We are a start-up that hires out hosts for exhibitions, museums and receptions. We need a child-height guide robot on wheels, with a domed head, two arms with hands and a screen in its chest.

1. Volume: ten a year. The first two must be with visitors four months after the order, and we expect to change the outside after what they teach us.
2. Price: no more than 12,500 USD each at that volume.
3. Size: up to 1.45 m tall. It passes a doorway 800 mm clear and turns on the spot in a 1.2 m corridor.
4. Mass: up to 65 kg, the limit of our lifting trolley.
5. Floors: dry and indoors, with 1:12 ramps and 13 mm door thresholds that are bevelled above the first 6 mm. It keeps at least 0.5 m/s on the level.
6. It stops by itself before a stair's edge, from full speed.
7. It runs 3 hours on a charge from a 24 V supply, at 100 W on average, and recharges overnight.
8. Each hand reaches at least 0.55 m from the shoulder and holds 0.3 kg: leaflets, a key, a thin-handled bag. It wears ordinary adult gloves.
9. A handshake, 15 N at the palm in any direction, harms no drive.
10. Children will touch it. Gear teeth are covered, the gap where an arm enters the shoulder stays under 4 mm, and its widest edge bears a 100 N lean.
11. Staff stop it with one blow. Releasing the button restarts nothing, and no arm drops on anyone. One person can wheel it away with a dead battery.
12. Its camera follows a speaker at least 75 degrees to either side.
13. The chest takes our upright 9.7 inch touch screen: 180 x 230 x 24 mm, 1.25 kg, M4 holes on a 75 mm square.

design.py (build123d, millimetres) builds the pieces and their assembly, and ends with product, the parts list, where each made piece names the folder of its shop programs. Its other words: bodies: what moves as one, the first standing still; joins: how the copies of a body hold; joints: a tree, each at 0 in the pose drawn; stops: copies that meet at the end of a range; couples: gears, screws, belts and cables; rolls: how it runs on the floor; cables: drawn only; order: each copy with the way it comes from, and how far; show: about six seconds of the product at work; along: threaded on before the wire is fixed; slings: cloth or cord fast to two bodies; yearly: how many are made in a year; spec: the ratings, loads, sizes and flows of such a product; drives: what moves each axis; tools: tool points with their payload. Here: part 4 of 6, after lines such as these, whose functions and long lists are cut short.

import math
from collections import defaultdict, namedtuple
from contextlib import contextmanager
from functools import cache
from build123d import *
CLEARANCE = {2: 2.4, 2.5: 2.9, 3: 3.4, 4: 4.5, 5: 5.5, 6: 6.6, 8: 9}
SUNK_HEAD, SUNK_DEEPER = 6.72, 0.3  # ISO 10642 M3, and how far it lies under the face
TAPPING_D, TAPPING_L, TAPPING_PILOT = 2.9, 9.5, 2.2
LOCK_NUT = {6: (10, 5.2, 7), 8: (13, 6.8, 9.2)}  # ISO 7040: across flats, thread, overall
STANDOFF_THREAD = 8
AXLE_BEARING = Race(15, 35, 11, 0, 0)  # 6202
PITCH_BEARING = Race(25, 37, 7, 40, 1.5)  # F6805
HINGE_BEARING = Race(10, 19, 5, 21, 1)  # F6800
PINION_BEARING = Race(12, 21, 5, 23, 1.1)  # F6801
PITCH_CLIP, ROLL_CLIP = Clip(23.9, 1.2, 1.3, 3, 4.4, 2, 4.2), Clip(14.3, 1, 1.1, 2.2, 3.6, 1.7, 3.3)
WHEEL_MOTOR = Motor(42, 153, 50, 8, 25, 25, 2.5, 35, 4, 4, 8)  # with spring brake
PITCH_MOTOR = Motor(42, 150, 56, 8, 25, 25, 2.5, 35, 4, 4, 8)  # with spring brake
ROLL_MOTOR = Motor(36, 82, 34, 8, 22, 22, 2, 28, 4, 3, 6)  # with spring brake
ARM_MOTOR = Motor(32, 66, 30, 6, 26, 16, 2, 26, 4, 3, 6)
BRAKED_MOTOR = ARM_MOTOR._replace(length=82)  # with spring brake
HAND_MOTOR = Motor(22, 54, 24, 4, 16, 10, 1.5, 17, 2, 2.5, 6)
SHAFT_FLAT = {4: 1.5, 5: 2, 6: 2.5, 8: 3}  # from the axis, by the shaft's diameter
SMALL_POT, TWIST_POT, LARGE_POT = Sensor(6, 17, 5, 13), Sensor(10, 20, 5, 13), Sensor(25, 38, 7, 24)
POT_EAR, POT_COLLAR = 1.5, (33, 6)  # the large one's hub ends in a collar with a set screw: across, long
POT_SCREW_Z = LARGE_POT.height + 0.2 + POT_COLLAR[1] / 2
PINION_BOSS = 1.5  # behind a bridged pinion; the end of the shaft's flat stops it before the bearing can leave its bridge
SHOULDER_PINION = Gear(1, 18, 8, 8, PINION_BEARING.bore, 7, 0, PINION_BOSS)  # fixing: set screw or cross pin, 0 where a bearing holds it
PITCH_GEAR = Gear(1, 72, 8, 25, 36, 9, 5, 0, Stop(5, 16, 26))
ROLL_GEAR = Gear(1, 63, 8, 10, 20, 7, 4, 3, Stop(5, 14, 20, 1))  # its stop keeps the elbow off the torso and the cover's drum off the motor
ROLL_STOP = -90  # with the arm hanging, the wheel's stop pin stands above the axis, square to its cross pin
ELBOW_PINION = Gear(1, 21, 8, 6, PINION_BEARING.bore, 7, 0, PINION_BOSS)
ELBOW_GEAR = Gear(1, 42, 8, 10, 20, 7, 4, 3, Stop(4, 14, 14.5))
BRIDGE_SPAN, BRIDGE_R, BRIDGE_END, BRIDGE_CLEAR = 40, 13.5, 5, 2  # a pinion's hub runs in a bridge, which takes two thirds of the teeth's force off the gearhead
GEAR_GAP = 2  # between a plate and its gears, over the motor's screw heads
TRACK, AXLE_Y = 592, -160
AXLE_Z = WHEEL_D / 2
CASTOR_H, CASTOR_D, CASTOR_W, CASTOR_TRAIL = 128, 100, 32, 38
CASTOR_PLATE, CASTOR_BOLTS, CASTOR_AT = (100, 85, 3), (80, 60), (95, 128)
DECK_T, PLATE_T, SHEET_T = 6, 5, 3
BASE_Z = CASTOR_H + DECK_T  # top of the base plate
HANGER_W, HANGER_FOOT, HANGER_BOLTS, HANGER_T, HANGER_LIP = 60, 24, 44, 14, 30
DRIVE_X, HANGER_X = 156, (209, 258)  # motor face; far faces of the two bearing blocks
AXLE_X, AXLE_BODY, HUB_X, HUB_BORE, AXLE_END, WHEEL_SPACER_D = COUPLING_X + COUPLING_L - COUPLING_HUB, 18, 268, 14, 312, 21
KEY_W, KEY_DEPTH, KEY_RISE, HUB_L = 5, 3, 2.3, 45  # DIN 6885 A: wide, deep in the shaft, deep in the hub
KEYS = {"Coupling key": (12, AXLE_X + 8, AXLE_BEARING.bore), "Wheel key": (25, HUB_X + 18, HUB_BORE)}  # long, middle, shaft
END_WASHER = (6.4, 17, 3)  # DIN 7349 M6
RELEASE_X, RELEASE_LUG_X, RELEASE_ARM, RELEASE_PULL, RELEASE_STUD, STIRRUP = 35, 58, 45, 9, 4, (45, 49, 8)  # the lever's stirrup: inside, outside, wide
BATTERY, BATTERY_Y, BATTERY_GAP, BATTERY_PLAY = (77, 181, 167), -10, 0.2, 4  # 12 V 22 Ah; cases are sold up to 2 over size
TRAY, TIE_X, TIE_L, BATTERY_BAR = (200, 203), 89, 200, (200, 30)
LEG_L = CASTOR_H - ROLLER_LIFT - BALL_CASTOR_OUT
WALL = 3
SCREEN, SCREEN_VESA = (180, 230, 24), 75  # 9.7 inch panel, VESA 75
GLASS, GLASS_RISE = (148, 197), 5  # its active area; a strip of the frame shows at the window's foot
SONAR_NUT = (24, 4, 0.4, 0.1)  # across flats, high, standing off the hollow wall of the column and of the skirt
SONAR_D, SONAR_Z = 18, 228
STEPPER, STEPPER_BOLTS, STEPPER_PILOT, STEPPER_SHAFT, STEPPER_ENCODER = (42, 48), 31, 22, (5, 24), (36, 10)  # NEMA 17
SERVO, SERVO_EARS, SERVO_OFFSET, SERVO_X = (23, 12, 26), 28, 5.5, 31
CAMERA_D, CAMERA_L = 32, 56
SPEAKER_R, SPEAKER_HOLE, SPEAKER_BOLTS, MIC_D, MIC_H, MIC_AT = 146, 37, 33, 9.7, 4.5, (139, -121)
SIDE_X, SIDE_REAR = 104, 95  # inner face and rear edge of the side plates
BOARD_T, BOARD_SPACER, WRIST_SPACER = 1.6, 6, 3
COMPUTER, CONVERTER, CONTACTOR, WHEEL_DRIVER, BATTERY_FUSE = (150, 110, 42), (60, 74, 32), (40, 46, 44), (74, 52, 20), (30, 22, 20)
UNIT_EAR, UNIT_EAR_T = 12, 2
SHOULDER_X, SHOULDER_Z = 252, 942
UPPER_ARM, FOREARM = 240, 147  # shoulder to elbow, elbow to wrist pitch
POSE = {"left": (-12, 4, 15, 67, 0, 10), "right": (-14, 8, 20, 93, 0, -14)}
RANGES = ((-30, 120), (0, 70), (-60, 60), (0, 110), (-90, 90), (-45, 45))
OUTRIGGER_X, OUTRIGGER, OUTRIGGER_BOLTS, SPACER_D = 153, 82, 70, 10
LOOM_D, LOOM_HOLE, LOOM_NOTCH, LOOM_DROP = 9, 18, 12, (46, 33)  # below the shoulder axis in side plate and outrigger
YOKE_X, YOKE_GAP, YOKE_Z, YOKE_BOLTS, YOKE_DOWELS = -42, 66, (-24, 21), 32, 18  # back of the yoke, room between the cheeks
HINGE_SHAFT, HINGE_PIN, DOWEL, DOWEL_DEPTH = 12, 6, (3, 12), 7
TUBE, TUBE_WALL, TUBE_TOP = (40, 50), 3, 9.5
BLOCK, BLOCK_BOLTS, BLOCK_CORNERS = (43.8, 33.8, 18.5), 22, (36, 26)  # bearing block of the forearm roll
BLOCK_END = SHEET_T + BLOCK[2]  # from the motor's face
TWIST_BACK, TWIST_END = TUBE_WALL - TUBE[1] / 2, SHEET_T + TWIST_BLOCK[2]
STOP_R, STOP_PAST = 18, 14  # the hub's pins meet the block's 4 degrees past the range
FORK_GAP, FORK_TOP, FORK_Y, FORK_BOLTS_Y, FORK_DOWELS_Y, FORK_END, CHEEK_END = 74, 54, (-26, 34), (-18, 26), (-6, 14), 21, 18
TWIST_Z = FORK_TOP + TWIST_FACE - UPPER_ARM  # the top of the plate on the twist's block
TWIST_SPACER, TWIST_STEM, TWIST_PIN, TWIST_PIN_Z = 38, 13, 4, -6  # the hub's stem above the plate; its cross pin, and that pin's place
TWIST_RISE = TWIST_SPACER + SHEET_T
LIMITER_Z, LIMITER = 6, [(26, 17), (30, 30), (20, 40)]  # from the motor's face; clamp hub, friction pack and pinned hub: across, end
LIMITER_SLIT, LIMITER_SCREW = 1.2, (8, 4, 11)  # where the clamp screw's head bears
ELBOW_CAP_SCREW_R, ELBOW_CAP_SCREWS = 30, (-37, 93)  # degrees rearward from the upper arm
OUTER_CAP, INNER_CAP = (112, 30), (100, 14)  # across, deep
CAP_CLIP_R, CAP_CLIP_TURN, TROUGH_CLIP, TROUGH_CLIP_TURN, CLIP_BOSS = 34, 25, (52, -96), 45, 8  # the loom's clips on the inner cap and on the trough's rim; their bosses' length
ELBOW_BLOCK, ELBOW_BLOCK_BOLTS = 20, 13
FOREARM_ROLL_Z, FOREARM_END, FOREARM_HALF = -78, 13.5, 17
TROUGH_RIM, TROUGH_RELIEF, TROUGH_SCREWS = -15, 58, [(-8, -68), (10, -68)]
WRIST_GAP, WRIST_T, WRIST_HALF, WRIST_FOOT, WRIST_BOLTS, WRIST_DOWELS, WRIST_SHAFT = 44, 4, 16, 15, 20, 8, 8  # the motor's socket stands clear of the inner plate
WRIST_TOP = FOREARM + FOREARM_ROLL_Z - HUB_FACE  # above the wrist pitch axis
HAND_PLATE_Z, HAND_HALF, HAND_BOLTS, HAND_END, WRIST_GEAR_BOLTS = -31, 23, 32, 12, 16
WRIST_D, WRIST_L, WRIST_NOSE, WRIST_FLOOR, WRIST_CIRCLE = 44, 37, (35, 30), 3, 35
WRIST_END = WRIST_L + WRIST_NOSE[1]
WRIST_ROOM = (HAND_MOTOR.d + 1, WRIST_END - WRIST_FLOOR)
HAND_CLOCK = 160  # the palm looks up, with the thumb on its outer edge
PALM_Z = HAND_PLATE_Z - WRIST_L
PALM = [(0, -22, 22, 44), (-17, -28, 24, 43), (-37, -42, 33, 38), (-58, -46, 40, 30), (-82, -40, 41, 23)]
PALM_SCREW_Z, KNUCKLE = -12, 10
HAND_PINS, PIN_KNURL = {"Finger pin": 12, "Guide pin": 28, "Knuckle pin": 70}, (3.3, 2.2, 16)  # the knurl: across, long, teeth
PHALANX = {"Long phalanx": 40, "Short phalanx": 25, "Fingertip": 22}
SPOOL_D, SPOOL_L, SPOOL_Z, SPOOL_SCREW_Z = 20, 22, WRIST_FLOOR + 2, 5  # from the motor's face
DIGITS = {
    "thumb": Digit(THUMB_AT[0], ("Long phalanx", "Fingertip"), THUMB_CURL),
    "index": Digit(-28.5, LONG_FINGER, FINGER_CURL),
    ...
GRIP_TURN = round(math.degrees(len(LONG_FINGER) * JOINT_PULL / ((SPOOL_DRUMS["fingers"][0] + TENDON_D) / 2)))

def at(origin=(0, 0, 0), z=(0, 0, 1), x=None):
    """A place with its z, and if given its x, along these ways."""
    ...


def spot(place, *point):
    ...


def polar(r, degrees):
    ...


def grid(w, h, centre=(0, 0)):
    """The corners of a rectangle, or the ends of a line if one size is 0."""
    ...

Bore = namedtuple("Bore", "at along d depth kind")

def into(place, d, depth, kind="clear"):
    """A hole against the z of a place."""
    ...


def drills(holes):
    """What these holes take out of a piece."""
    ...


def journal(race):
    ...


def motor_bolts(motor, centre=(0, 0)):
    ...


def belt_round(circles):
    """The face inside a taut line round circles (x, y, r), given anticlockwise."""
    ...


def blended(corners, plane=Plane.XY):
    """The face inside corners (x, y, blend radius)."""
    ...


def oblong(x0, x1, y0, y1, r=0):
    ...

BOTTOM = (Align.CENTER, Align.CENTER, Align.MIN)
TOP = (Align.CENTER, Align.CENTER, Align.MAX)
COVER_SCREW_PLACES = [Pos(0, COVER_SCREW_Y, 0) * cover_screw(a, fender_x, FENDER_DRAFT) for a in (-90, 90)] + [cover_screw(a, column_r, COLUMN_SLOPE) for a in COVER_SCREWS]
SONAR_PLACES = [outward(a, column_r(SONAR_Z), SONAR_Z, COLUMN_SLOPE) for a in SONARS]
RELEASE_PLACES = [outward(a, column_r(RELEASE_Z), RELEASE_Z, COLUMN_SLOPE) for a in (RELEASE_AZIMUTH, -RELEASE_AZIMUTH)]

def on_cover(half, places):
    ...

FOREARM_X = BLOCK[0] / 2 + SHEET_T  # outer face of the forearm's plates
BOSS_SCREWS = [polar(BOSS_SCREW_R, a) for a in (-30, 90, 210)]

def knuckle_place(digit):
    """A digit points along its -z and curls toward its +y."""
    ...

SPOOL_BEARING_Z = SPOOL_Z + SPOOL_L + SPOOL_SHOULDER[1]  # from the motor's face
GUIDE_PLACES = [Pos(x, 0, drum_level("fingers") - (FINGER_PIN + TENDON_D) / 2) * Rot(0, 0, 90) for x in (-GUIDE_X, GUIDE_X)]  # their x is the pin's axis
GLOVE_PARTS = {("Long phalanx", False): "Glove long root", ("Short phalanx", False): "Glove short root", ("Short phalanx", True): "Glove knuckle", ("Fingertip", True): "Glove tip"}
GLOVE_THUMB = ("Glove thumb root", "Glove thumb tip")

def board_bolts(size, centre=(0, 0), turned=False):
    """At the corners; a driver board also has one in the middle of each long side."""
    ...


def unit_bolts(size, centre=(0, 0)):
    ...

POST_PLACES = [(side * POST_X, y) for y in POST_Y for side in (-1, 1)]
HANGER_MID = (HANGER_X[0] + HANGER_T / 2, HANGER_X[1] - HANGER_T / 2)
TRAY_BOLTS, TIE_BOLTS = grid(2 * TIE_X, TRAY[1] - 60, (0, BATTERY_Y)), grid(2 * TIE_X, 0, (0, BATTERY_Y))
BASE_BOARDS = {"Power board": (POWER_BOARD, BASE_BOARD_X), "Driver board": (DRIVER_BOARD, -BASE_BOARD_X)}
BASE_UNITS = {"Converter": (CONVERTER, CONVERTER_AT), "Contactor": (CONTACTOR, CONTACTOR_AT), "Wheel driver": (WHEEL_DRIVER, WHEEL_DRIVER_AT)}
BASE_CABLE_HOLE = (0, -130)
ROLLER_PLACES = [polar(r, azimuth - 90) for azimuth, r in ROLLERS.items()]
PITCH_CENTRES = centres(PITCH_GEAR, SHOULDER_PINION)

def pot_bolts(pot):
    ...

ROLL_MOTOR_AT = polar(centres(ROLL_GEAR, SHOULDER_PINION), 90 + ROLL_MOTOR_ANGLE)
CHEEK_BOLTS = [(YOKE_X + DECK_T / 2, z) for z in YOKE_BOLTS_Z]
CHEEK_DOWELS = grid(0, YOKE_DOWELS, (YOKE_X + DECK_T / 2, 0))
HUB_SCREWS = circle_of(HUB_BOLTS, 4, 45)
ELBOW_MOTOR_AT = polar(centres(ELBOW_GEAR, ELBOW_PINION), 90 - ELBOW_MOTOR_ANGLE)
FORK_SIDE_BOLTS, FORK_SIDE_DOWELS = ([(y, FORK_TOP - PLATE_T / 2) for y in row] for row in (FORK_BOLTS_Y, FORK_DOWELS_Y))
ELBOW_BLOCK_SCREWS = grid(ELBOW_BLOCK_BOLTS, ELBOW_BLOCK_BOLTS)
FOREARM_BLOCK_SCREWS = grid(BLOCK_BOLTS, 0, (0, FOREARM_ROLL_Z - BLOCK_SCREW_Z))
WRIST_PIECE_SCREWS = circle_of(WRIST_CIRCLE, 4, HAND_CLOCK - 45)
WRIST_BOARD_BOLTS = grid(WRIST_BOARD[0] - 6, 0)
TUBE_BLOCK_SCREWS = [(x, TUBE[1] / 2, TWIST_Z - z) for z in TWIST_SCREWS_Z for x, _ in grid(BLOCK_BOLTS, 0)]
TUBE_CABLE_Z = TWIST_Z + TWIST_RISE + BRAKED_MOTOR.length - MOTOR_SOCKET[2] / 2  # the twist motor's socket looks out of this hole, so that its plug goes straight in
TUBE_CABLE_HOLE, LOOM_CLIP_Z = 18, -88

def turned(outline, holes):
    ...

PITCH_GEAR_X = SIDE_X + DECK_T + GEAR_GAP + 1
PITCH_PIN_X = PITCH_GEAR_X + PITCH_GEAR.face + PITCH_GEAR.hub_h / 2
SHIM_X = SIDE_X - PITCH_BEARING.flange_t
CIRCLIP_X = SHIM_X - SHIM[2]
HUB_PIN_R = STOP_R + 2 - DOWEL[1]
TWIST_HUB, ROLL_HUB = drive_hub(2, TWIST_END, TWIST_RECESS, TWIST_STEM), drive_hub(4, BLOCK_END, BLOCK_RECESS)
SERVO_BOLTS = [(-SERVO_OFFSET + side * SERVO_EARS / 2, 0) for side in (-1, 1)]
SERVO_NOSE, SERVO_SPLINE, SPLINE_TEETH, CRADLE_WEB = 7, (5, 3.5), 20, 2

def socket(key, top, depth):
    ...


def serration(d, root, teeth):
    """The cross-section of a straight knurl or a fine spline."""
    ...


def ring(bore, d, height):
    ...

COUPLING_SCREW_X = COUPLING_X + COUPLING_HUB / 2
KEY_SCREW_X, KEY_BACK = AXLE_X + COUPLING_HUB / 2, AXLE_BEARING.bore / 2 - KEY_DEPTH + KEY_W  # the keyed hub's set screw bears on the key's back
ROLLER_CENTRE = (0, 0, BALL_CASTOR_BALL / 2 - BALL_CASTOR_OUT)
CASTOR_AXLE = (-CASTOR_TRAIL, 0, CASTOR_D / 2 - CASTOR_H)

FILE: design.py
def make_castor_plate():
    with BuildPart() as top:
        with BuildSketch():
            RectangleRounded(*CASTOR_PLATE[:2], 8)
            with Locations(grid(*CASTOR_BOLTS)):
                Circle(4.5, mode=Mode.SUBTRACT)
        extrude(amount=-CASTOR_PLATE[2])
        Cylinder(30, 10, align=TOP)
        Cylinder(7, 18, align=TOP)  # king pin
    return top.part


def make_castor_fork():
    with BuildPart() as fork:
        with Locations((0, 0, -10.05)):
            Cylinder(31, 9, align=TOP)
            Cylinder(7.05, 9, align=TOP, mode=Mode.SUBTRACT)
        leg = belt_round([(CASTOR_AXLE[0], CASTOR_AXLE[2], 13), (17, -17, 2), (-17, -17, 2)])
        extrude([Plane.XZ.offset(y) * leg for y in (-24.5, 22)], amount=2.5, dir=(0, -1, 0))
        with Locations(CASTOR_AXLE):
            Cylinder(5, 56, rotation=(90, 0, 0))
    return fork.part


def make_castor_wheel():
    r, half = CASTOR_D / 2, CASTOR_W / 2
    with BuildPart() as wheel:
        revolve(blended([(5.05, -21.9, 0), (11, -21.9, 0), (11, -5, 0), (r - 14, -5, 0), (r - 14, -half, 0), (r, -half, 6), (r, half, 6), (r - 14, half, 0),
                         (r - 14, 5, 0), (11, 5, 0), (11, 21.9, 0), (5.05, 21.9, 0)], Plane.XZ), axis=Axis.Z)
    return wheel.part


BATTERY_POSTS = grid(48, 0, (0, BATTERY[1] / 2 - 14))


def make_battery():
    with BuildPart() as battery:
        with BuildSketch():
            RectangleRounded(*BATTERY[:2], 3)
        extrude(amount=BATTERY[2])
        with Locations([(x, y, BATTERY[2]) for x, y in BATTERY_POSTS]):
            Box(30, 30, 24, mode=Mode.SUBTRACT)
        with Locations([(x, y, BATTERY[2] - 12) for x, y in BATTERY_POSTS]):
            Box(12, 2.5, 12, align=BOTTOM)  # M5 lugs
    return battery.part


def eared_unit(size, fins=0):
    """A boxed unit with a screw ear at each end."""
    with BuildPart() as unit:
        with BuildSketch():
            RectangleRounded(size[0] + 2 * UNIT_EAR, min(size[1], 40), 4)
            with Locations(unit_bolts(size)):
                Circle(CLEARANCE[4] / 2, mode=Mode.SUBTRACT)
        extrude(amount=UNIT_EAR_T)
        Box(*size, align=BOTTOM)
        if fins:
            with Locations((0, 0, size[2])):
                with GridLocations(size[0] / (fins + 1), 0, fins, 1):
                    Box(size[0] / (fins + 1) - 2, size[1], 12, mode=Mode.SUBTRACT)
    return unit.part


def make_screen():
    with BuildPart() as screen:
        with BuildSketch():
            RectangleRounded(*SCREEN[:2], 3)
        extrude(amount=SCREEN[2])
        with Locations((0, GLASS_RISE, SCREEN[2])):
            Box(*GLASS, 3, mode=Mode.SUBTRACT)  # the glass lies behind its bezel
        with Locations(grid(SCREEN_VESA, SCREEN_VESA)):
            Cylinder(2, 8, align=BOTTOM, mode=Mode.SUBTRACT)
    return screen.part


def make_stop_button():
    return turned([(11, -13), (11, 0), (15, 0), (15, 9), (9, 9), (9, 24), (20, 24), (20, 33), (14, 39)], [])


def make_key_switch():
    with BuildPart() as switch:
        add(turned([(11, -13), (11, 0), (14.5, 0), (14.5, 3), (10, 4), (10, 6)], []))
        with Locations((0, 0, 6)):
            Box(18, 2.4, 20, align=BOTTOM)  # key
    return switch.part


def make_contact_block():
    with BuildPart() as block:
        Box(30, 40, 44, align=TOP)
        Cylinder(11, 11, align=TOP, mode=Mode.SUBTRACT)
    return block.part


def make_charge_socket():
    return turned([(3, -18), (3, -14), (6, -14), (6, 0), (7, 0), (7, 2.5)], [Bore((0, 0, 2.5), (0, 0, -1), 5.8, 10, "clear")])


def make_reset_button():
    return turned([(5, -18), (5, -12), (6, -12), (6, 0), (7, 0), (7, 0.7), (6.2, 1.5), (4.5, 1.5), (4.5, 1.8)], [])


def hexagon(key, height, bore):
    with BuildPart() as piece:
        with BuildSketch():
            RegularPolygon(key / 2, 6, major_radius=False)
            Circle(bore / 2, mode=Mode.SUBTRACT)
        extrude(amount=height)
    return piece.part


def lock_nut(d):
    key, thread_h, high = LOCK_NUT[d]
    with BuildPart() as nut:
        add(hexagon(key, thread_h, d))
        with Locations((0, 0, thread_h)):
            Cone(0.47 * key, 0.4 * key, high - thread_h, align=BOTTOM)
        Cylinder(d / 2, high, align=BOTTOM, mode=Mode.SUBTRACT)
    return nut.part


def make_sonar():
    return turned([(SONAR_D / 2 - 1, -22), (SONAR_D / 2, -20), (SONAR_D / 2, 0), (11, 0), (11, 1.2), (8, 2)], [])


def make_speaker():
    with BuildPart() as speaker:
        with BuildSketch():
            RectangleRounded(40, 40, 3)
            with Locations(grid(SPEAKER_BOLTS, SPEAKER_BOLTS)):
                Circle(1.6, mode=Mode.SUBTRACT)
        extrude(amount=2)
        add(turned([(11, -18), (11, -9), (18, -1), (18, 0)], []))
        with Locations((0, 0, 2)):
            Cone(6, 16.5, 6, align=TOP, mode=Mode.SUBTRACT)
    return speaker.part


def make_stepper():
    with BuildPart() as stepper:
        Box(STEPPER[0], STEPPER[0], STEPPER[1], align=TOP)
        chamfer(stepper.edges().filter_by(Axis.Z), 4)
        Cylinder(STEPPER_PILOT / 2, 2, align=BOTTOM)
        Cylinder(STEPPER_ENCODER[0] / 2, STEPPER[1] + STEPPER_ENCODER[1], align=TOP)
        with Locations(grid(STEPPER_BOLTS, STEPPER_BOLTS)):
            Cylinder(1.5, 4.5, align=TOP, mode=Mode.SUBTRACT)
        Cylinder(STEPPER_SHAFT[0] / 2 + 0.03, 20.02, mode=Mode.SUBTRACT)
    return stepper.part


def make_servo():
    with BuildPart() as servo:
        with Locations((-SERVO_OFFSET, 0, 0)):
            Box(SERVO_EARS + 4.4, SERVO[1], 2, align=BOTTOM)
        with Locations((-SERVO_OFFSET, 0, 4)):
            Box(*SERVO, align=TOP)
        Cylinder(SERVO[1] / 2 - 0.2, SERVO_NOSE, align=BOTTOM)
        with Locations(SERVO_BOLTS):
            Cylinder(1.15, 6, mode=Mode.SUBTRACT)
        Cylinder(SERVO_SPLINE[0] / 2 + 0.03, SERVO_NOSE, align=BOTTOM, mode=Mode.SUBTRACT)
    return servo.part


def make_servo_spline():
    with BuildPart() as spline:
        Cylinder(SERVO_SPLINE[0] / 2, SERVO_NOSE, align=BOTTOM)
        extrude(lift(SERVO_NOSE) * serration(SERVO_SPLINE[0], SERVO_SPLINE[0] - 0.5, SPLINE_TEETH), SERVO_SPLINE[1], (0, 0, 1))
        add(drills([into(lift(SERVO_NOSE + SERVO_SPLINE[1]), 2, 5, "blind")]), mode=Mode.SUBTRACT)
    return spline.part


CAMERA_LENS_H = 13


def make_camera():
    with BuildPart() as camera:
        with BuildSketch(Plane.XZ):
            SlotOverall(CAMERA_L, CAMERA_D, rotation=90)
            split(bisect_by=Plane.YZ)
        revolve(axis=Axis.Z)
        with Locations(at((0, 0, CAMERA_LENS_H), (0, -1, 0))):
            Cylinder(6, CAMERA_D / 2 + 3, align=BOTTOM)
    return camera.part


def standoff(key, d, length):
    with BuildPart() as piece:
        add(hexagon(key, length, 0.8 * d))
        Cylinder(d / 2, STANDOFF_THREAD, align=BOTTOM, mode=Mode.SUBTRACT)
        with Locations((0, 0, length)):
            Cylinder(d / 2, STANDOFF_THREAD, align=TOP, mode=Mode.SUBTRACT)
    return piece.part


def make_microphone():
    return turned([(MIC_D / 2, 0), (MIC_D / 2, MIC_H - 0.3), (MIC_D / 2 - 0.3, MIC_H)], [])


def grommet(hole, panel, bore=None, lip=1.2):
    """z = 0 is the middle of the panel."""
    with BuildPart() as rubber:
        Cylinder(hole / 2 + lip, panel + 3)
        fillet(rubber.edges().filter_by(GeomType.CIRCLE), 0.6)
        add(Pos(0, 0, -panel / 2) * ring(hole, 2 * hole, panel), mode=Mode.SUBTRACT)
        Cylinder((bore or hole - 4) / 2, panel + 3, mode=Mode.SUBTRACT)
    return rubber.part


CLIP_BAND, CLIP_TAB, CLIP_REACH, LEADS_D = 1, 3.2, 11, 6  # LEADS_D: the bundle of the wrist's leads


def cable_clip(d):
    # Its tab lies on y = 0 with the screw at the origin; the cable runs along z
    with BuildPart() as clip:
        with BuildSketch():
            add(oblong(-CLIP_TAB, CLIP_REACH - 1, 0, 2 * CLIP_BAND))
            with Locations((CLIP_REACH, d / 2 + CLIP_BAND)):
                Circle(d / 2 + CLIP_BAND - 0.2)
                Circle(d / 2, mode=Mode.SUBTRACT)
        extrude(amount=4, both=True)
        Cylinder(CLEARANCE[3] / 2, 10, rotation=(90, 0, 0), mode=Mode.SUBTRACT)
    return clip.part


CABLE_TIE_BUNDLE = LOOM_D  # diameter of the bundle that it is drawn round
CABLE_TIE_W = 2.5  # strap width
CABLE_TIE_T = 1  # strap thickness
CABLE_TIE_HEAD_L = 5  # head length, along the strap
CABLE_TIE_HEAD_W = 4.7  # width over all, across the head or its screw eye
CABLE_TIE_HEAD_H = 3.6  # head height, outward from the bundle
CABLE_TIE_HOLE = 0  # screw hole in the eye, 0 without one
CABLE_TIE_EYE_T = 0  # thickness of the eye, 0 without one


def make_cable_tie_tie():
    r = CABLE_TIE_BUNDLE / 2
    with BuildPart() as tie:
        with Locations((-r - CABLE_TIE_T / 2, 0, -r - CABLE_TIE_HEAD_H / 2)):
            Box(CABLE_TIE_HEAD_L, CABLE_TIE_HEAD_W, CABLE_TIE_HEAD_H)
            fillet(tie.edges().filter_by(Axis.Z), CABLE_TIE_HEAD_L / 5)
            fillet(tie.faces().sort_by(Axis.Z)[0].edges(), CABLE_TIE_T / 3)
            Box(CABLE_TIE_T * 2, CABLE_TIE_W + 0.6, CABLE_TIE_HEAD_H, mode=Mode.SUBTRACT)  # the slot for the tail
            Box(CABLE_TIE_T, CABLE_TIE_W, CABLE_TIE_HEAD_H)  # the tail, cut flush
        with BuildSketch(Plane.XZ):  # the strap leaves the head sideways and comes back down into it
            Circle(r + CABLE_TIE_T)
            with Locations((-(r + CABLE_TIE_T) / 2, -(r + CABLE_TIE_T) / 2)):
                Rectangle(r + CABLE_TIE_T, r + CABLE_TIE_T)
            Circle(r, mode=Mode.SUBTRACT)
            with Locations((-r / 2, -r / 2)):
                Rectangle(r, r, mode=Mode.SUBTRACT)
        extrude(amount=CABLE_TIE_W / 2, both=True)
        if CABLE_TIE_HOLE:  # the screw eye below the head, its back flush with the head's side, so that the tail runs along the wall
            with BuildSketch(Plane((-r - CABLE_TIE_T / 2 - CABLE_TIE_HEAD_L / 2, 0, -r - CABLE_TIE_HEAD_H - CABLE_TIE_HOLE), (0, 1, 0), (1, 0, 0))):
                Circle(CABLE_TIE_HOLE)
                with Locations((0, CABLE_TIE_HOLE / 2 + 0.5)):
                    Rectangle(1.4 * CABLE_TIE_HOLE, CABLE_TIE_HOLE + 1)
                Circle(CABLE_TIE_HOLE / 2, mode=Mode.SUBTRACT)
            extrude(amount=CABLE_TIE_EYE_T)
    return tie.part


# ================================================================ layout
SIDEWAYS, FRONTWAYS, BACKWAYS, DOWNWAYS = at(z=(1, 0, 0), x=(0, 1, 0)), at(z=(0, -1, 0), x=(1, 0, 0)), at(z=(0, 1, 0), x=(1, 0, 0)), Rot(180, 0, 0)
CROSSWAYS = at(z=(1, 0, 0), x=(0, 0, 1))  # for what goes into a cross hole
HOME, UP, DOWN = Location(), (0, 0, 1), (0, 0, -1)
PLACES, BODIES, STANDARD = defaultdict(list), defaultdict(list, base=[]), {}
JOINS, JOINTS, STOPS, COUPLES, DRIVES, TOOLS, SLINGS, CABLES, ORDER, ROLLING = ([] for _ in range(10))
BENCH = [ORDER]  # the groups in hand
FASTENERS = {"Cap screw": "ISO4762", "Button screw": "ISO7380", "Countersunk screw": "ISO10642", "Set screw": "ISO4026", "Tapping screw": "TAPPING"}


def lift(z):
    return Pos(0, 0, z)


def listed(vector):
    return [round(v, 4) + 0.0 for v in vector]


def fastener(kind, d, length):
    """Every screw in the arms and on the axles goes in with medium thread locker."""
    size = f"M{d}x{length}" if "screw" in kind and kind != "Tapping screw" else f"{d}x{length}"
    pins = {"Dowel": {"bought": f"hardened dowel pin {d} m6 x {length}, steel, ISO 8734", "material": "hardened steel, 60 HRC", "finish": "ground steel", "grams": round(d * d * length / 162, 1)},
            "Spring pin": {"bought": f"slotted spring pin ISO 8752 {d} x {length}, heavy duty", "material": "spring steel", "finish": "oiled spring steel", "grams": round(d * d * length / 270, 1)}}
    STANDARD[f"{kind} {size}"] = pins.get(kind) or {"bought": f"{FASTENERS[kind]} {size}"}
    return f"{kind} {size}"


class Fitter:
    """Sets copies in their places, and notes their bodies, joins and order. Places are those of the left side; on the right they are mirrored."""

    def __init__(self, side="left"):
        self.side, self.sign, self.body = side, 1 if side == "left" else -1, "base"

    @property
    def steps(self):
        return BENCH[-1]

    def named(self, what):
        return what if what == "base" else f"{self.side} {what}"

    def point(self, place, *xyz):
        p = spot(place, *xyz) if xyz else place.position
        return Vector(self.sign * p.X, p.Y, p.Z)

    def way(self, place, way):
        return self.point(place, *way) - self.point(place)

    def set(self, name, place, body=None, flip="y"):
        """One copy. flip: the piece's own axis that a mirror turns round."""
        x, z = (self.way(place, way) * (self.sign if flip == axis else 1) for axis, way in (("x", (1, 0, 0)), ("z", UP)))
        PLACES[name].append(at(self.point(place), z, x))
        copy = f"{name}-{len(PLACES[name])}"
        BODIES[body or self.body].append(copy)
        return copy

    def step(self, copies, place, way, travel, together=False):
        step = {"put": list(copies), "from": listed(self.way(place, way)), "travel": travel}
        if together and {**self.steps[-1], "put": step["put"]} == step:
            self.steps[-1]["put"] += copies
        else:
            self.steps.append(step)

    def put(self, name, places, way=UP, travel=40, body=None, flip="y"):
        """Copies that come from a way of their own; one place gives one copy."""
        copies = []
        for place in places if isinstance(places, list) else [places]:
            copies.append(self.set(name, place, body, flip))
            self.step(copies[-1:], place, way, travel, len(copies) > 1)
        return copies if isinstance(places, list) else copies[0]

    def plate(self, name, places, way=UP, travel=40, body=None):
        return self.put(name, places, way, travel, body, "z")

    def unit(self, parts, way=UP, travel=40):
        """The parts (name, place, body) of one bought unit, in one step."""
        copies = [self.set(*part) for part in parts]
        self.step(copies, parts[0][1], way, travel)
        return copies

    def fasten(self, kind, d, length, places, points=((0, 0),), body=None):
        places = places if isinstance(places, list) else [places]
        return self.put(fastener(kind, d, length), [place * Pos(x, y, 0) for place in places for x, y in points], UP, length + 4, body)

    def caps(self, *how, **more):
        return self.fasten("Cap screw", *how, **more)

    def buttons(self, *how, **more):
        return self.fasten("Button screw", *how, **more)

    def set_screw(self, d, length, shaft, z, shaft_d, body=None):
        """Its tip bears on the flat of a motor's shaft."""
        return self.fasten("Set screw", d, length, shaft * Pos(SHAFT_FLAT[shaft_d] + length, 0, z) * CROSSWAYS, body=body)

    def pin(self, d, length, place, into_copy, body=None, start=None, kind="Spring pin"):
        """A pin along the x of a place, pressed in."""
        pin = self.fasten(kind, d, length, place * Pos(-length / 2 if start is None else start, 0, 0) * CROSSWAYS, body=body)[0]
        self.steps[-1]["travel"] += 10
        JOINS.append([pin, into_copy, "press"])
        return pin

    def dowels(self, face, points, into_copy):
        """Pressed into a face, so far that they stand out by a plate's thickness."""
        press(into_copy, *self.fasten("Dowel", *DOWEL, face * lift(-DOWEL_DEPTH), points))

    def hand_pin(self, name, place, into_copy, body=None):
        """Along the x of a place; its knurled end goes in last and bites into the nylon."""
        length = HAND_PINS[name]
        press(into_copy, self.put(name, place * Pos(-length / 2, 0, 0) * CROSSWAYS, UP, length + 14, body))

    def circlip(self, name, clip, face, shaft, body, travel=15):
        """In its groove behind a bearing's face."""
        JOINS.append([self.put(name, face * lift(-clip.t), DOWN, travel, body), shaft, "snap"])

    def bearing(self, name, place, housing, inner_body, way=DOWN, body=None, travel=20):
        outer, inner = self.unit([(f"{name} outer ring", place, body), (f"{name} inner ring", place, inner_body)], way, travel)
        JOINS.append([outer, housing, "press"])
        return inner

    def motor(self, name, place, shaft_place, shaft_body, travel=40, socket=0):
        """socket: how far the case is turned, so that its socket faces the lead."""
        return self.unit([(name, place * Rot(0, 0, socket), None), (f"{name} shaft", shaft_place, shaft_body)], DOWN, travel)

    def sensor(self, name, pot, place, rotor_body, screw=6, travel=20):
        rotor = self.unit([(name, place, None), (f"{name} rotor", place, rotor_body)], UP, travel)[1]
        self.caps(2, screw, place * lift(POT_EAR), pot_bolts(pot))
        return rotor

    def hinge(self, name, on, moves, place, axis=UP, **more):
        JOINTS.append({"name": name, "type": "hinge", "on": on, "moves": moves, "at": listed(self.point(place)), "axis": listed(self.way(place, axis) * self.sign), **more})

    @contextmanager
    def group(self, name, place=HOME, way=UP, travel=60, body=None):
        """What is put together on the bench, and then goes in as one."""
        before, self.body = self.body, body or self.body
        BENCH.append([])
        yield
        self.body = before
        ORDER.append({"group": name, "steps": BENCH.pop()})
        self.step([f"@{name}"], place, way, travel)


def press(shaft, *rings):
    JOINS.extend([piece, shaft, "press"] for piece in rings)


def drive(joint, by, rated, speed, peak=2, **more):
    DRIVES.append({"joint": joint, "by": list(by), "rated": rated, "peak": round(peak * rated, 2), "speed": speed, **more})


def mount_board(fit, name, size, place):
    bolts = board_bolts(size)
    fit.put("Board spacer", [place * Pos(x, y, 0) for x, y in bolts], travel=15)
    board = fit.put(name, place * lift(BOARD_SPACER))
    fit.caps(3, 12, place * lift(BOARD_SPACER + BOARD_T), bolts)
    return board


# ---------------------------------------------------------------- base
AXLE = Pos(0, AXLE_Y, AXLE_Z) * SIDEWAYS
BASE_TOP, BASE_UNDER = lift(BASE_Z), lift(CASTOR_H)
BASE_BOARD_SEATS = {name: BASE_TOP * Pos(x, 0, 0) * Rot(0, 0, 90) for name, (_, x) in BASE_BOARDS.items()}
BATTERY_PLACES = [BASE_TOP * Pos(x, BATTERY_Y, 0) for x, _ in grid(BATTERY[0] + BATTERY_GAP, 0)]
BAR_TOP = BASE_TOP * Pos(0, BATTERY_Y, BATTERY[2] + PLATE_T)
WHEEL_AXLES = {}


def fit_key(fit, name):
    _, middle, d = KEYS[name]
    press(WHEEL_AXLES[fit.side], fit.put(name, AXLE * Pos(d / 2 - KEY_DEPTH, 0, middle) * CROSSWAYS, travel=15, body=fit.named("wheel")))


def fit_wheel_drive(fit):
    wheel, face = fit.named("wheel"), AXLE * lift(DRIVE_X)
    with fit.group(fit.named("wheel motor"), way=DOWN):
        fit.plate("Motor hanger", face * lift(DECK_T / 2))
        motor = fit.unit([("Wheel motor", face), ("Wheel motor shaft", face, wheel), ("Release lever", AXLE * lift(RELEASE_X), fit.named("release lever"))], DOWN)[:2]
        fit.buttons(4, 12, face * lift(DECK_T), motor_bolts(WHEEL_MOTOR))
        fit.put("Coupling", AXLE, body=wheel)
        fit.set_screw(4, 12, AXLE, COUPLING_SCREW_X, WHEEL_MOTOR.shaft, wheel)
    fit.caps(4, 12, BASE_TOP, grid(0, HANGER_BOLTS, (DRIVE_X + DECK_T / 2, AXLE_Y)))
    with fit.group(fit.named("axle"), AXLE, travel=90):
        WHEEL_AXLES[fit.side] = fit.put("Axle", AXLE, body=wheel)
        for k, place in enumerate((AXLE * lift(HANGER_X[0]), AXLE * lift(HANGER_X[1]) * Rot(0, 180, 0))):
            with fit.group(fit.named(f"axle hanger {k + 1}"), place, DOWN, 90):
                hanger = fit.put("Axle hanger", place, flip="x")
                press(WHEEL_AXLES[fit.side], fit.bearing("Axle bearing", place * lift(HANGER_T - AXLE_BEARING.width), hanger, wheel, UP))
        fit_key(fit, "Coupling key")
    fit.caps(5, 16, BASE_TOP, [p for x in HANGER_MID for p in grid(0, HANGER_BOLTS, (x, AXLE_Y))])
    fit.fasten("Set screw", 4, 8, AXLE * Pos(KEY_BACK + 8, 0, KEY_SCREW_X) * CROSSWAYS, body=wheel)
    fit.hinge(wheel, "base", wheel, AXLE * lift(TRACK / 2), (0, 0, fit.sign))
    drive(wheel, motor, 5, 360, brake=True)


def fit_wheel(fit):
    fit.body, hub = fit.named("wheel"), AXLE * lift(TRACK / 2)
    fit.put("Wheel spacer", AXLE, travel=70)
    fit_key(fit, "Wheel key")
    tyre = fit.unit([("Wheel rim", hub), ("Tyre", hub)], travel=70)[1]
    fit.put("Wheel washer", AXLE * lift(HUB_X + HUB_L), travel=20)
    fit.caps(6, 16, AXLE * lift(HUB_X + HUB_L + END_WASHER[2]))
    ROLLING.append([fit.body, tyre])
    fit.body = "base"


def fit_release(fit):
    place, knob, lever = RELEASE_PLACES[0], fit.named("release knob"), fit.named("release lever")
    parts = fit.unit([("Release sleeve", place), ("Release knob", place, knob)])
    fit.put("Socket nut", place * lift(-WALL - SONAR_NUT[3]) * DOWNWAYS, travel=35)
    JOINTS.append({"name": knob, "type": "slide", "on": "base", "moves": knob, "at": listed(fit.point(place)), "axis": listed(fit.way(place, UP)), "range": [0, RELEASE_PULL], "holds_by": parts})
    fit.hinge(lever, "base", lever, AXLE * lift(RELEASE_X), (0, -1, 0), range=[0, math.degrees(RELEASE_PULL / RELEASE_ARM)])
    COUPLES.append({"follows": lever, "drive": knob, "ratio": math.degrees(1 / RELEASE_ARM), "cable": True})


def fit_rollers(fit):
    for k, (x, y) in enumerate(ROLLER_PLACES, 1):
        foot, ball = BASE_UNDER * Pos(x, y, -LEG_L), f"roller {k}"
        with fit.group(f"roller leg {k}", way=DOWN):
            leg = fit.put("Roller leg", foot)
            press(leg, fit.unit([("Roller cup", foot), ("Roller ball", foot, ball)], DOWN, 20)[0])
        fit.hinge(ball, "base", ball, foot * Pos(*ROLLER_CENTRE), (1, 0, 0))
    fit.caps(8, 20, BASE_TOP, ROLLER_PLACES)


def fit_castor(fit):
    top, fork, wheel = BASE_UNDER * Pos(*CASTOR_AT, 0), fit.named("castor"), fit.named("castor wheel")
    trailing = top * Rot(0, 0, -90)
    axle = trailing * Pos(*CASTOR_AXLE) * FRONTWAYS
    tread = fit.unit([("Castor plate", top), ("Castor fork", trailing, fork), ("Castor wheel", axle, wheel)], DOWN)[2]
    fit.caps(8, 20, top * lift(-CASTOR_PLATE[2]) * DOWNWAYS, grid(*CASTOR_BOLTS))
    fit.put("Castor nut", [top * Pos(x, y, DECK_T) for x, y in grid(*CASTOR_BOLTS)], travel=15)
    fit.hinge(fork, "base", fork, top)
    fit.hinge(wheel, fork, wheel, axle, (0, 0, -fit.sign))
    ROLLING.append([wheel, tread])

def fit_base(left, right):
    fit = left
    fit.plate("Base plate", BASE_TOP * lift(-DECK_T / 2))
    fit.put("Loom grommet", BASE_TOP * Pos(*BASE_CABLE_HOLE, -DECK_T / 2), travel=15)
    fit.put("Post", [BASE_TOP * Pos(x, y, 0) for x, y in POST_PLACES])
    fit.caps(5, 16, BASE_UNDER * DOWNWAYS, [(x, -y) for x, y in POST_PLACES])
    for side in (left, right):
        fit_wheel_drive(side)
        fit_castor(side)
    fit_rollers(fit)
    tray = fit.plate("Battery tray", BASE_TOP * lift(SHEET_T / 2))
    fit.buttons(4, 8, BASE_TOP * lift(SHEET_T), TRAY_BOLTS)
    JOINS.append([fit.put("Battery cushion", BASE_TOP), tray, "glue"])
    for name, (size, centre) in BASE_UNITS.items():
        fit.put(name, BASE_TOP * Pos(*centre, 0))
        fit.buttons(4, 8, BASE_TOP * lift(UNIT_EAR_T), unit_bolts(size, centre))
    for name, (size, _) in BASE_BOARDS.items():
        mount_board(fit, name, size, BASE_BOARD_SEATS[name])
    for place in BATTERY_PLACES:
        fit.put("Battery", place, travel=180)
    fit.plate("Battery bar", BAR_TOP * lift(-PLATE_T / 2))
    fit.put("Battery fuse", BAR_TOP)
    fit.buttons(4, 6, BAR_TOP * lift(UNIT_EAR_T), unit_bolts(BATTERY_FUSE))
    for k, (x, y) in enumerate(TIE_BOLTS):
        with fit.group(f"tie {k + 1}", travel=TIE_L):
            fit.put("Tie rod", BASE_UNDER * Pos(x, y, TIE_L - 10))
            fit.put("Tie nut", BASE_TOP * Pos(x, y, BATTERY[2] + PLATE_T))
        fit.put("Tie nut", BASE_UNDER * Pos(x, y, 0) * DOWNWAYS)
    for half, path in (("front", [[0, 0, 115], [0, -320, 0]]), ("rear", [[0, 260, 0]])):  # the front half is lifted off the axles
        with fit.group(f"{half} base cover"):
            fit.put(f"{half.title()} base cover", HOME)
            fit.put("Sonar", on_cover(half, SONAR_PLACES))
            fit.put("Sonar nut", [place * lift(-WALL - SONAR_NUT[2]) * DOWNWAYS for place in on_cover(half, SONAR_PLACES)], travel=25)
            if half == "rear":
                fit_release(left)
                fit_release(right)
        fit.steps[-1] = {"put": fit.steps[-1]["put"], "path": path}
    fit.buttons(4, 10, list(COVER_SCREW_PLACES))
    for side in (left, right):
        fit_wheel(side)


# ---------------------------------------------------------------- arms
AXES = ("shoulder pitch", "shoulder roll", "arm twist", "elbow", "forearm roll", "wrist pitch")
LINKS = ("yoke", "upper arm", "elbow fork", "forearm", "wrist", "hand")
AXIS_WAYS = ((-1, 0, 0), (0, -1, 0), DOWN, (-1, 0, 0), DOWN, (-1, 0, 0))
SHOULDER = Pos(SHOULDER_X, 0, SHOULDER_Z)
CLIP_SCREW = BACKWAYS * lift(2 * CLIP_BAND)
ELBOW_CAP_MIDDLE = 90 - sum(ELBOW_CAP_SCREWS) / 2
ELBOW_CLIP = at((-FORK_GAP / 2 - PLATE_T - GEAR_GAP - INNER_CAP[1], *polar(CAP_CLIP_R, ELBOW_CAP_MIDDLE)), UP, (0, 1, 0)) * Rot(0, CAP_CLIP_TURN, 0)  # its eye lies behind its screw
FOREARM_CLIP = at((-TROUGH_CLIP[0], TROUGH_RIM, TROUGH_CLIP[1]), DOWN, (1, 0, 0)) * Rot(0, TROUGH_CLIP_TURN, 0)
WRIST_CLIP = at((0, -WRIST_HALF, WRIST_TOP - PLATE_T / 2), (-1, 0, 0), DOWN)
Arm = namedtuple("Arm", "yoke upper fork forearm wrist hand")


@cache
def arm_frames(side):
    """Each link's frame as the robot stands; its origin lies on the link's joint."""
    pitch, roll, twist, elbow, turn, wrist = POSE[side]
    frames = [SHOULDER * Rot(-pitch, 0, 0)]
    for move in (Rot(0, -roll, 0), lift(-UPPER_ARM) * Rot(0, 0, -twist), Rot(-elbow, 0, 0), lift(-FOREARM) * Rot(0, 0, -turn), Rot(-wrist, 0, 0)):
        frames.append(frames[-1] * move)
    return Arm(*frames)


def arm_axis(fit, k):
    angle, (low, high) = POSE[fit.side][k], RANGES[k]
    fit.hinge(fit.named(AXES[k]), fit.named((("base",) + LINKS)[k]), fit.named(LINKS[k]), arm_frames(fit.side)[k], AXIS_WAYS[k], range=[low - angle, high - angle])


def pinion_place(face, wheel_place, wheel, pinion):
    """A motor's shaft, turned so that the pinion's teeth fall between the wheel's and its set screw looks away from it."""
    seen = face.inverse() * wheel_place
    away = math.degrees(math.atan2(-seen.position.Y, -seen.position.X))
    tooth = math.degrees(math.atan2(Plane(seen).x_dir.Y, Plane(seen).x_dir.X))
    step = 360 / pinion.teeth
    return face * Rot(0, 0, away + (180 + step - (tooth - away) * wheel.teeth / pinion.teeth) % step - step / 2)


class GearStage:
    """A gearmotor on a plate, whose pinion turns the wheel of arm axis k."""

    def __init__(self, fit, k, name, motor, face, plate_t, wheel_place, wheel, pinion):
        self.fit, self.k, self.name, self.motor, self.face, self.plate_t, self.wheel, self.pinion = fit, k, name, motor, face, plate_t, wheel, pinion
        self.rotor, self.shaft = fit.named(f"{AXES[k]} motor"), pinion_place(face, wheel_place, wheel, pinion)
        self.wheel_place, self.teeth = wheel_place, (face.inverse() * wheel_place).position.Z

    def fit_motor(self, screw_length, socket):
        self.parts = self.fit.motor(self.name, self.face, self.shaft, self.rotor, socket=socket)
        self.fit.buttons(self.motor.thread, screw_length, self.face * lift(self.plate_t), motor_bolts(self.motor))

    def fit_pinion(self, name):
        self.copy = self.fit.put(name, self.shaft * lift(self.teeth), travel=20, body=self.rotor)
        length = max(2.5, math.ceil(self.pinion.hub / 2 - SHAFT_FLAT[self.pinion.bore]) - 1)  # it ends inside the hub
        self.fit.set_screw(self.pinion.fixing, length, self.shaft, self.teeth + self.pinion.face + self.pinion.hub_h / 2, self.motor.shaft, self.rotor)

    def fit_bridged_pinion(self, name):
        """The pinion is pressed into its bearing on the bench, with the inner ring on an anvil; with its bridge it then slides onto the motor's shaft."""
        fit, seen, rise = self.fit, (self.face.inverse() * self.wheel_place).position, round(self.teeth + self.pinion.face + BRIDGE_CLEAR)
        line = self.face * Rot(0, 0, math.degrees(math.atan2(seen.Y, seen.X)))
        fit.put(f"Bridge spacer {rise - self.plate_t}", [line * Pos(x, y, self.plate_t) for x, y in grid(0, BRIDGE_SPAN)], travel=20)
        with fit.group(fit.named(f"{AXES[self.k]} bridge"), line, travel=round(self.motor.reach - self.teeth) + PINION_BOSS + 2):
            bridge = fit.plate("Pinion bridge", line * lift(rise + SHEET_T / 2))
            inner = fit.bearing("Pinion bearing", line * lift(rise - PINION_BEARING.flange_t), bridge, self.rotor)
            self.copy = fit.put(name, self.shaft * lift(self.teeth), DOWN, 20, self.rotor)
            press(self.copy, inner)
        fit.buttons(3, 20, line * lift(rise + SHEET_T), grid(0, BRIDGE_SPAN))

    def fit_wheel(self, name, way, travel):
        """The wheel, with its stop pin if it has one."""
        fit, pin, body = self.fit, self.wheel.stop, self.fit.named(LINKS[self.k])
        if not pin:
            return fit.put(name, self.wheel_place, way, travel, body)
        with fit.group(fit.named(name.lower()), self.wheel_place, way, travel, body):
            wheel = fit.put(name, self.wheel_place)
            press(wheel, *fit.fasten("Dowel", pin.d, pin.length, self.wheel_place * Pos(pin.r, 0, self.wheel.face - pin.length)))
        return wheel

    def connect(self, wheel_copy, rated, speed, **more):
        fit, k = self.fit, self.k
        arm_axis(fit, k)
        JOINTS.append({"name": self.rotor, "type": "hinge", "on": JOINTS[-1]["on"], "moves": self.rotor, "at": listed(fit.point(self.face)), "axis": JOINTS[-1]["axis"]})
        COUPLES.append({"follows": self.rotor, "drive": fit.named(AXES[k]), "ratio": -self.wheel.teeth / self.pinion.teeth, "between": [self.copy, wheel_copy]})
        drive(fit.named(AXES[k]), self.parts, rated, speed, **more)


SHOULDER_AXIS = Pos(0, 0, SHOULDER_Z) * SIDEWAYS


def fit_shoulder_drive(fit):
    """The side plate with the drive of the shoulder's pitch."""
    yoke, shaft_place = fit.named("yoke"), arm_frames(fit.side).yoke * Pos(-SHOULDER_X, 0, 0) * SIDEWAYS
    stage = GearStage(fit, 0, "Pitch motor", PITCH_MOTOR, SHOULDER_AXIS * Pos(fit.sign * PITCH_CENTRES, 0, SIDE_X), DECK_T, shaft_place * lift(PITCH_GEAR_X), PITCH_GEAR, SHOULDER_PINION)
    side = fit.plate("Side plate", SIDEWAYS * lift(SIDE_X + DECK_T / 2))
    fit.put("Loom grip", SHOULDER_AXIS * Pos(0, -LOOM_DROP[0], SIDE_X + DECK_T / 2), travel=15)
    inner = fit.bearing("Shoulder bearing", SHOULDER_AXIS * lift(SHIM_X), side, yoke)
    stage.fit_motor(12, -90)
    bolts, outside = grid(OUTRIGGER_BOLTS, OUTRIGGER_BOLTS), SHOULDER_AXIS * lift(OUTRIGGER_X + DECK_T)
    fit.put("Shoulder spacer", [SHOULDER_AXIS * Pos(x, y, SIDE_X + DECK_T) for x, y in bolts])
    with fit.group(fit.named("shoulder shaft"), SHOULDER_AXIS, travel=70):
        outrigger = fit.plate("Outrigger", outside * lift(-DECK_T / 2))
        fit.put("Loom grip", outside * Pos(0, -LOOM_DROP[1], -DECK_T / 2), travel=15)
        outer = fit.bearing("Shoulder bearing", outside * lift(PITCH_BEARING.flange_t) * DOWNWAYS, outrigger, yoke)
        fit.put("Shoulder boss", outside, flip="x")
        fit.fasten("Tapping screw", TAPPING_D, 13, outside * lift(-DECK_T) * Rot(0, 180, 0), BOSS_SCREWS)
        shaft = fit.put("Shoulder shaft", shaft_place, travel=110, body=yoke)  # pressed in while a sleeve backs the inner ring; the sensor slides on after it
        sensor_place = outside * lift(-DECK_T) * DOWNWAYS
        fit.sensor("Shoulder sensor", LARGE_POT, sensor_place, yoke, travel=60)
        fit.fasten("Set screw", 3, 4, sensor_place * Pos(journal(PITCH_BEARING) / 2 + 4, 0, POT_SCREW_Z) * CROSSWAYS, body=yoke)
        gear = stage.fit_wheel("Pitch gear", DOWN, 40)
        fit.pin(PITCH_GEAR.fixing, 35, shaft_place * lift(PITCH_PIN_X), gear, yoke)
    fit.caps(4, 55, outside, bolts)
    fit.put("Shoulder shim", shaft_place * lift(CIRCLIP_X), DOWN, 15, yoke)
    fit.circlip("Shoulder circlip", PITCH_CLIP, shaft_place * lift(CIRCLIP_X), shaft, yoke)
    press(shaft, inner, outer)
    stage.fit_bridged_pinion("Shoulder pinion")
    stage.connect(gear, 14, 45, peak=1.9, brake=True)


def fit_hub(fit, k, face, block_turn, block_name, hub_name, size):
    """The hub that turns arm axis k about the link's length, in its bearing block; gives block, hub and the hub's place."""
    moving, frame = fit.named(LINKS[k]), arm_frames(fit.side)[k]
    hub_place = frame * lift((face.inverse() * frame).position.Z) * DOWNWAYS * block_turn
    block = fit.put(block_name, face * lift(SHEET_T))
    with fit.group(fit.named(f"{AXES[k]} hub"), face):  # each bearing is pressed by the ring that is tight
        hub = fit.put(hub_name, hub_place, body=moving)
        press(hub, fit.bearing("Roll bearing", face * lift(size.end) * DOWNWAYS, block, moving, UP, travel=60))
        for angle in size.stops:
            fit.pin(*DOWEL, hub_place * Rot(0, 0, angle) * lift(size.pin_z), hub, moving, HUB_PIN_R, "Dowel")
    press(hub, fit.bearing("Roll bearing", face * lift(size.clip_z), block, moving, travel=40))
    fit.circlip("Hub circlip", ROLL_CLIP, hub_place * lift(size.clip_z), hub, moving, 30)
    arm_axis(fit, k)
    return block, hub, hub_place


def fit_twist_drive(fit, top):
    """The spacers' screws are tightened with the hub turning, so that the motor finds its line; then the coupling's clamp screw, between two spacers."""
    fork, turn, corners = fit.named("elbow fork"), Rot(0, 0, 90), grid(*BLOCK_CORNERS)
    seat, face = top * turn, top * turn * lift(-TWIST_RISE)
    block, hub, hub_place = fit_hub(fit, 2, seat, turn, "Twist block", "Twist hub", TWIST_HUB)
    shaft_place, (x, y, z) = hub_place * lift(-TWIST_RISE), LIMITER_SCREW
    with fit.group(fit.named("twist sensor"), seat, DOWN):
        fit.put("Twist plate", seat * lift(SHEET_T / 2))
        press(hub, fit.sensor("Twist sensor", TWIST_POT, seat * lift(SHEET_T), fork, 4))
    coupling = fit.put("Slip coupling", shaft_place, DOWN, 20, fork)
    fit.pin(TWIST_PIN, LIMITER[-1][0], hub_place * lift(TWIST_PIN_Z), coupling, fork)
    fit.caps(4, 12, shaft_place * at((x, fit.sign * y, z), (0, fit.sign, 0), (1, 0, 0)), body=fork)
    fit.put("Twist spacer", [face * Pos(*corner, SHEET_T) for corner in corners], DOWN, 45)
    with fit.group(fit.named("twist motor"), face, DOWN):
        fit.put("Twist plate", face * lift(SHEET_T / 2))
        motor = fit.motor("Braked arm motor", face, shaft_place, fork, socket=90)
        fit.fasten("Countersunk screw", 3, 8, face * lift(SHEET_T - SUNK_DEEPER), motor_bolts(BRAKED_MOTOR))
    JOINS.append([coupling, motor[1], "clamp"])
    fit.caps(3, 50, face * DOWNWAYS, corners)
    fit.dowels(seat * lift(TWIST_END), [(STOP_R, 0)], block)
    drive(fit.named("arm twist"), motor, 3, 60, brake=True)


def fit_roll_drive(fit, face):
    """The forearm's roll finds its zero against a stop pin."""
    wrist = fit.named("wrist")
    block, _, hub_place = fit_hub(fit, 4, face, HOME, "Bearing block", "Roll hub", ROLL_HUB)
    with fit.group(fit.named("forearm roll motor"), face, DOWN):
        fit.put("Motor plate", face * lift(SHEET_T / 2))
        motor = fit.motor("Arm motor", face, hub_place, wrist, socket=90)
        fit.fasten("Countersunk screw", 3, 8, face * lift(SHEET_T - SUNK_DEEPER), motor_bolts(ARM_MOTOR))
    fit.buttons(3, 8, face * DOWNWAYS, grid(*BLOCK_CORNERS))
    fit.set_screw(3, 10, hub_place, ROLL_HUB.pin_z, ARM_MOTOR.shaft, wrist)
    fit.dowels(face * lift(BLOCK_END), [(STOP_R, 0)], block)
    drive(fit.named("forearm roll"), motor, 3, 90)


def fit_upper_arm(fit):
    arm, yoke, upper = arm_frames(fit.side), fit.named("yoke"), fit.named("upper arm")
    tube = fit.put("Upper arm tube", arm.upper)
    inside, twist = arm.upper * at((-TUBE[0] / 2, 0, 0), (-1, 0, 0), (0, -1, 0)), arm.upper * lift(TWIST_Z) * DOWNWAYS
    fit.put("Lead grommet", inside * Pos(0, TUBE_CABLE_Z, -TUBE_WALL / 2), travel=15)
    fit.put("Loom clip", inside * Pos(0, LOOM_CLIP_Z, 0) * Rot(90, 0, 0), (0, 1, 0), 15, flip="z")
    fit.buttons(3, 5, inside * lift(2 * CLIP_BAND), [(0, LOOM_CLIP_Z)])
    with fit.group(fit.named("twist drive"), twist, travel=175):
        fit_twist_drive(fit, twist)
    fit.buttons(3, 8, [arm.upper * Pos(*p) * BACKWAYS for p in TUBE_BLOCK_SCREWS])
    shaft_place, teeth = arm.upper * BACKWAYS, YOKE_GAP / 2 + PLATE_T + GEAR_GAP
    shaft = fit.put("Roll shaft", shaft_place, travel=90)
    fit.pin(HINGE_PIN, TUBE[0], shaft_place, tube)
    fit.body, front, rear = yoke, arm.yoke * FRONTWAYS * lift(YOKE_GAP / 2), arm.yoke * BACKWAYS * lift(YOKE_GAP / 2)
    stage = GearStage(fit, 1, "Roll motor", ROLL_MOTOR, rear * Pos(ROLL_MOTOR_AT[0], -ROLL_MOTOR_AT[1], 0), PLATE_T, shaft_place * lift(teeth) * Rot(0, 0, ROLL_STOP), ROLL_GEAR, SHOULDER_PINION)
    with fit.group(fit.named("rear cheek"), rear, travel=95):
        cheek = fit.plate("Rear cheek", front * lift(-YOKE_GAP - PLATE_T / 2))
        press(shaft, fit.bearing("Hinge bearing", rear * lift(-HINGE_BEARING.flange_t), cheek, upper))
        stage.fit_motor(10, 90)
        back = fit.plate("Yoke back", arm.yoke * SIDEWAYS * lift(YOKE_X + DECK_T / 2), (-1, 0, 0))
        fit.dowels(rear, CHEEK_DOWELS, back)
        fit.buttons(3, 10, rear * lift(PLATE_T), CHEEK_BOLTS)
    with fit.group(fit.named("front cheek"), front, travel=30):
        cheek = fit.plate("Front cheek", front * lift(PLATE_T / 2))
        press(shaft, fit.bearing("Hinge bearing", front * lift(-HINGE_BEARING.flange_t), cheek, upper))
    fit.dowels(front, CHEEK_DOWELS, back)
    fit.buttons(3, 10, front * lift(PLATE_T), CHEEK_BOLTS)
    press(shaft, fit.sensor("Joint sensor", SMALL_POT, front * lift(PLATE_T), upper))
    gear = stage.fit_wheel("Roll gear", UP, 25)
    fit.pin(ROLL_GEAR.fixing, ROLL_GEAR.hub, shaft_place * lift(teeth + ROLL_GEAR.face + ROLL_GEAR.hub_h / 2), gear, upper)
    stage.fit_bridged_pinion("Shoulder pinion")
    stage.connect(gear, 12, 45, brake=True)


def both_faces(frame, x):
    """Places at x and -x, looking outward, for a pair of plates that stand across the arm."""
    return frame * SIDEWAYS * lift(x), frame * SIDEWAYS * lift(-x) * DOWNWAYS


def on_both(frame, x, points):
    outer, inner = both_faces(frame, x)
    return [outer * Pos(y, z, 0) for y, z in points] + [inner * Pos(y, -z, 0) for y, z in points]


def fit_side_dowels(fit, frame, gap, points, into_copy):
    """They stand out of both edges of a cross plate, and locate the side plates."""
    for place in on_both(frame, gap / 2, points):
        fit.dowels(place, [(0, 0)], into_copy)


def fit_elbow(fit):
    arm, forearm = arm_frames(fit.side), fit.named("forearm")
    fit.body = fit.named("elbow fork")
    with fit.group(fit.named("fork top"), arm.fork, DOWN):
        fit_side_dowels(fit, arm.fork, FORK_GAP, FORK_SIDE_DOWELS, fit.plate("Fork top", arm.fork * lift(FORK_TOP - PLATE_T / 2)))
    fit.caps(3, 10, arm.fork * lift(FORK_TOP - PLATE_T) * DOWNWAYS, HUB_SCREWS)
    outer, inner = both_faces(arm.fork, FORK_GAP / 2)
    shaft_place, teeth = arm.forearm * SIDEWAYS, FORK_GAP / 2 + PLATE_T + GEAR_GAP
    stage = GearStage(fit, 3, "Braked arm motor", BRAKED_MOTOR, outer * Pos(*ELBOW_MOTOR_AT, 0), PLATE_T, shaft_place * lift(teeth), ELBOW_GEAR, ELBOW_PINION)
    screws = on_both(arm.fork, FORK_GAP / 2 + PLATE_T, FORK_SIDE_BOLTS)
    with fit.group(fit.named("outer fork side"), outer, travel=95):
        side = fit.plate("Fork side", outer * lift(PLATE_T / 2))
        rings = [fit.bearing("Hinge bearing", outer * lift(-HINGE_BEARING.flange_t), side, forearm)]
        stage.fit_motor(10, 180)
    fit.buttons(3, 10, screws[:2])
    with fit.group(fit.named("forearm"), inner, travel=110, body=forearm):
        roll = arm.forearm * lift(FOREARM_ROLL_Z) * DOWNWAYS
        fit_roll_drive(fit, roll)
        plates = [shaft_place * lift(side * (FOREARM_X - SHEET_T / 2)) for side in (1, -1)]
        fit.plate("Forearm plate", plates[0])
        fit.plate("Forearm plate", plates[1], DOWN)
        fit.buttons(3, 8, on_both(arm.forearm, FOREARM_X, FOREARM_BLOCK_SCREWS))
        block = fit.plate("Elbow block", shaft_place, (0, 1, 0))
        fit.buttons(3, 8, on_both(arm.forearm, FOREARM_X, ELBOW_BLOCK_SCREWS))
        shaft = fit.put("Elbow shaft", shaft_place, travel=90)
        fit.pin(HINGE_PIN, ELBOW_BLOCK, shaft_place, block)
    with fit.group(fit.named("inner fork side"), inner, travel=30):
        side = fit.plate("Inner fork side", outer * lift(-FORK_GAP - PLATE_T / 2))
        rings.append(fit.bearing("Hinge bearing", inner * lift(-HINGE_BEARING.flange_t), side, forearm))
    fit.buttons(3, 10, screws[2:])
    press(shaft, *rings, fit.sensor("Joint sensor", SMALL_POT, inner * lift(PLATE_T), forearm))
    gear = stage.fit_wheel("Elbow gear", UP, 25)
    fit.pin(ELBOW_GEAR.fixing, ELBOW_GEAR.hub, shaft_place * lift(teeth + ELBOW_GEAR.face + ELBOW_GEAR.hub_h / 2), gear, forearm)
    stage.fit_bridged_pinion("Elbow pinion")
    stage.connect(gear, 5, 60, brake=True)


def palm_frame(side):
    return arm_frames(side).hand * lift(PALM_Z) * Rot(0, 0, HAND_CLOCK)


def fit_digit(fit, digit, palm):
    place, on, links, curl = palm_frame(fit.side) * knuckle_place(digit), fit.named("hand"), [palm], DIGITS[digit].curl
    for k, name in enumerate(DIGITS[digit].links):
        body = fit.named(f"{digit} {k + 1}")
        links.append(fit.put(name, place, DOWN, 25, body, "x"))
        if k:
            fit.hand_pin("Finger pin", place, links[-2], on)
        fit.hinge(body, on, body, place, (1, 0, 0), range=[0, curl])
        STOPS.append({"joint": body, "at": 0, "between": links[-2:]})
        COUPLES.append({"follows": body, "drive": fit.named("grip"), "ratio": curl / GRIP_TURN, "cable": True})
        place, on = place * lift(-PHALANX[name]), body


def fit_glove(fit):
    """The cloth is fast to every link and folds over every knuckle."""
    palm_place = palm_frame(fit.side)
    glove = [fit.set(f"{fit.side.title()} glove", palm_place, flip="x")]
    for digit, (_, links, _) in DIGITS.items():
        place, on = palm_place * knuckle_place(digit), fit.body
        for k, name in enumerate(links):
            body = fit.named(f"{digit} {k + 1}")
            glove.append(fit.set(GLOVE_THUMB[k] if digit == "thumb" else GLOVE_PARTS[name, k > 0], place, on, "x"))
            SLINGS.append([glove[-1], on, body])
            place, on = place * lift(-PHALANX[name]), body
    fit.step(glove, palm_place, DOWN, 200)


def fit_hand(fit):
    hand, palm_place, grip = arm_frames(fit.side).hand, palm_frame(fit.side), fit.named("grip")
    wrist = palm_place * lift(WRIST_L) * DOWNWAYS
    face = wrist * lift(WRIST_ROOM[1])
    fit.put("Wrist piece", wrist)
    motor = fit.motor("Hand motor", face, face, grip, 80)
    fit.buttons(HAND_MOTOR.thread, 8, wrist * lift(WRIST_END), motor_bolts(HAND_MOTOR))
    with fit.group(fit.named("spool"), face, travel=20):
        spool, seat = fit.put("Spool", face * lift(SPOOL_Z), body=grip), face * lift(SPOOL_BEARING_Z)
        press(spool, fit.unit([("Wrist bearing outer ring", seat, None), ("Wrist bearing inner ring", seat, grip)], travel=20)[1])
    fit.set_screw(3, 6, face, SPOOL_Z + SPOOL_SCREW_Z, HAND_MOTOR.shaft, grip)
    fit.hinge(grip, fit.body, grip, face, range=[0, GRIP_TURN])
    drive(grip, motor, 0.8, 216, peak=1.25)
    top = hand * lift(HAND_PLATE_Z + PLATE_T)
    fit.plate("Hand plate", top * lift(-PLATE_T / 2))
    fit.caps(3, 12, top, WRIST_PIECE_SCREWS)
    fit.put("Wrist board spacer", [top * Pos(x, y, 0) for x, y in WRIST_BOARD_BOLTS], travel=10)
    fit.put("Wrist board", top * lift(WRIST_SPACER))
    fit.caps(2, 8, top * lift(WRIST_SPACER + BOARD_T), WRIST_BOARD_BOLTS)
    with fit.group(fit.named("palm"), palm_place, DOWN, 70):
        palm = fit.put(f"{fit.side.title()} palm", palm_place, flip="x")
        for digit in DIGITS:
            with fit.group(fit.named(digit), palm_place * knuckle_place(digit), DOWN, 30):
                fit_digit(fit, digit, palm)
        for place in GUIDE_PLACES:
            fit.hand_pin("Guide pin", palm_place * place, palm)
        fit.hand_pin("Finger pin", palm_place * knuckle_place("thumb") * Rot(0, 0, 180), palm)
        fit.hand_pin("Knuckle pin", palm_place * knuckle_place("middle") * Pos((DIGITS["ring"].x - DIGITS["middle"].x) / 2, 0, 0), palm)
    fit.buttons(3, 8, [palm_place * at((0, side * (WRIST_D / 2 - 2.5), PALM_SCREW_Z), (0, side, 0), (1, 0, 0)) for side in (-1, 1)])
    fit_glove(fit)
    TOOLS.append({"on": palm, "at": listed(fit.point(palm_place, 0, PALM[-1][3], PALM[-1][0])), "payload_kg": 0.3})
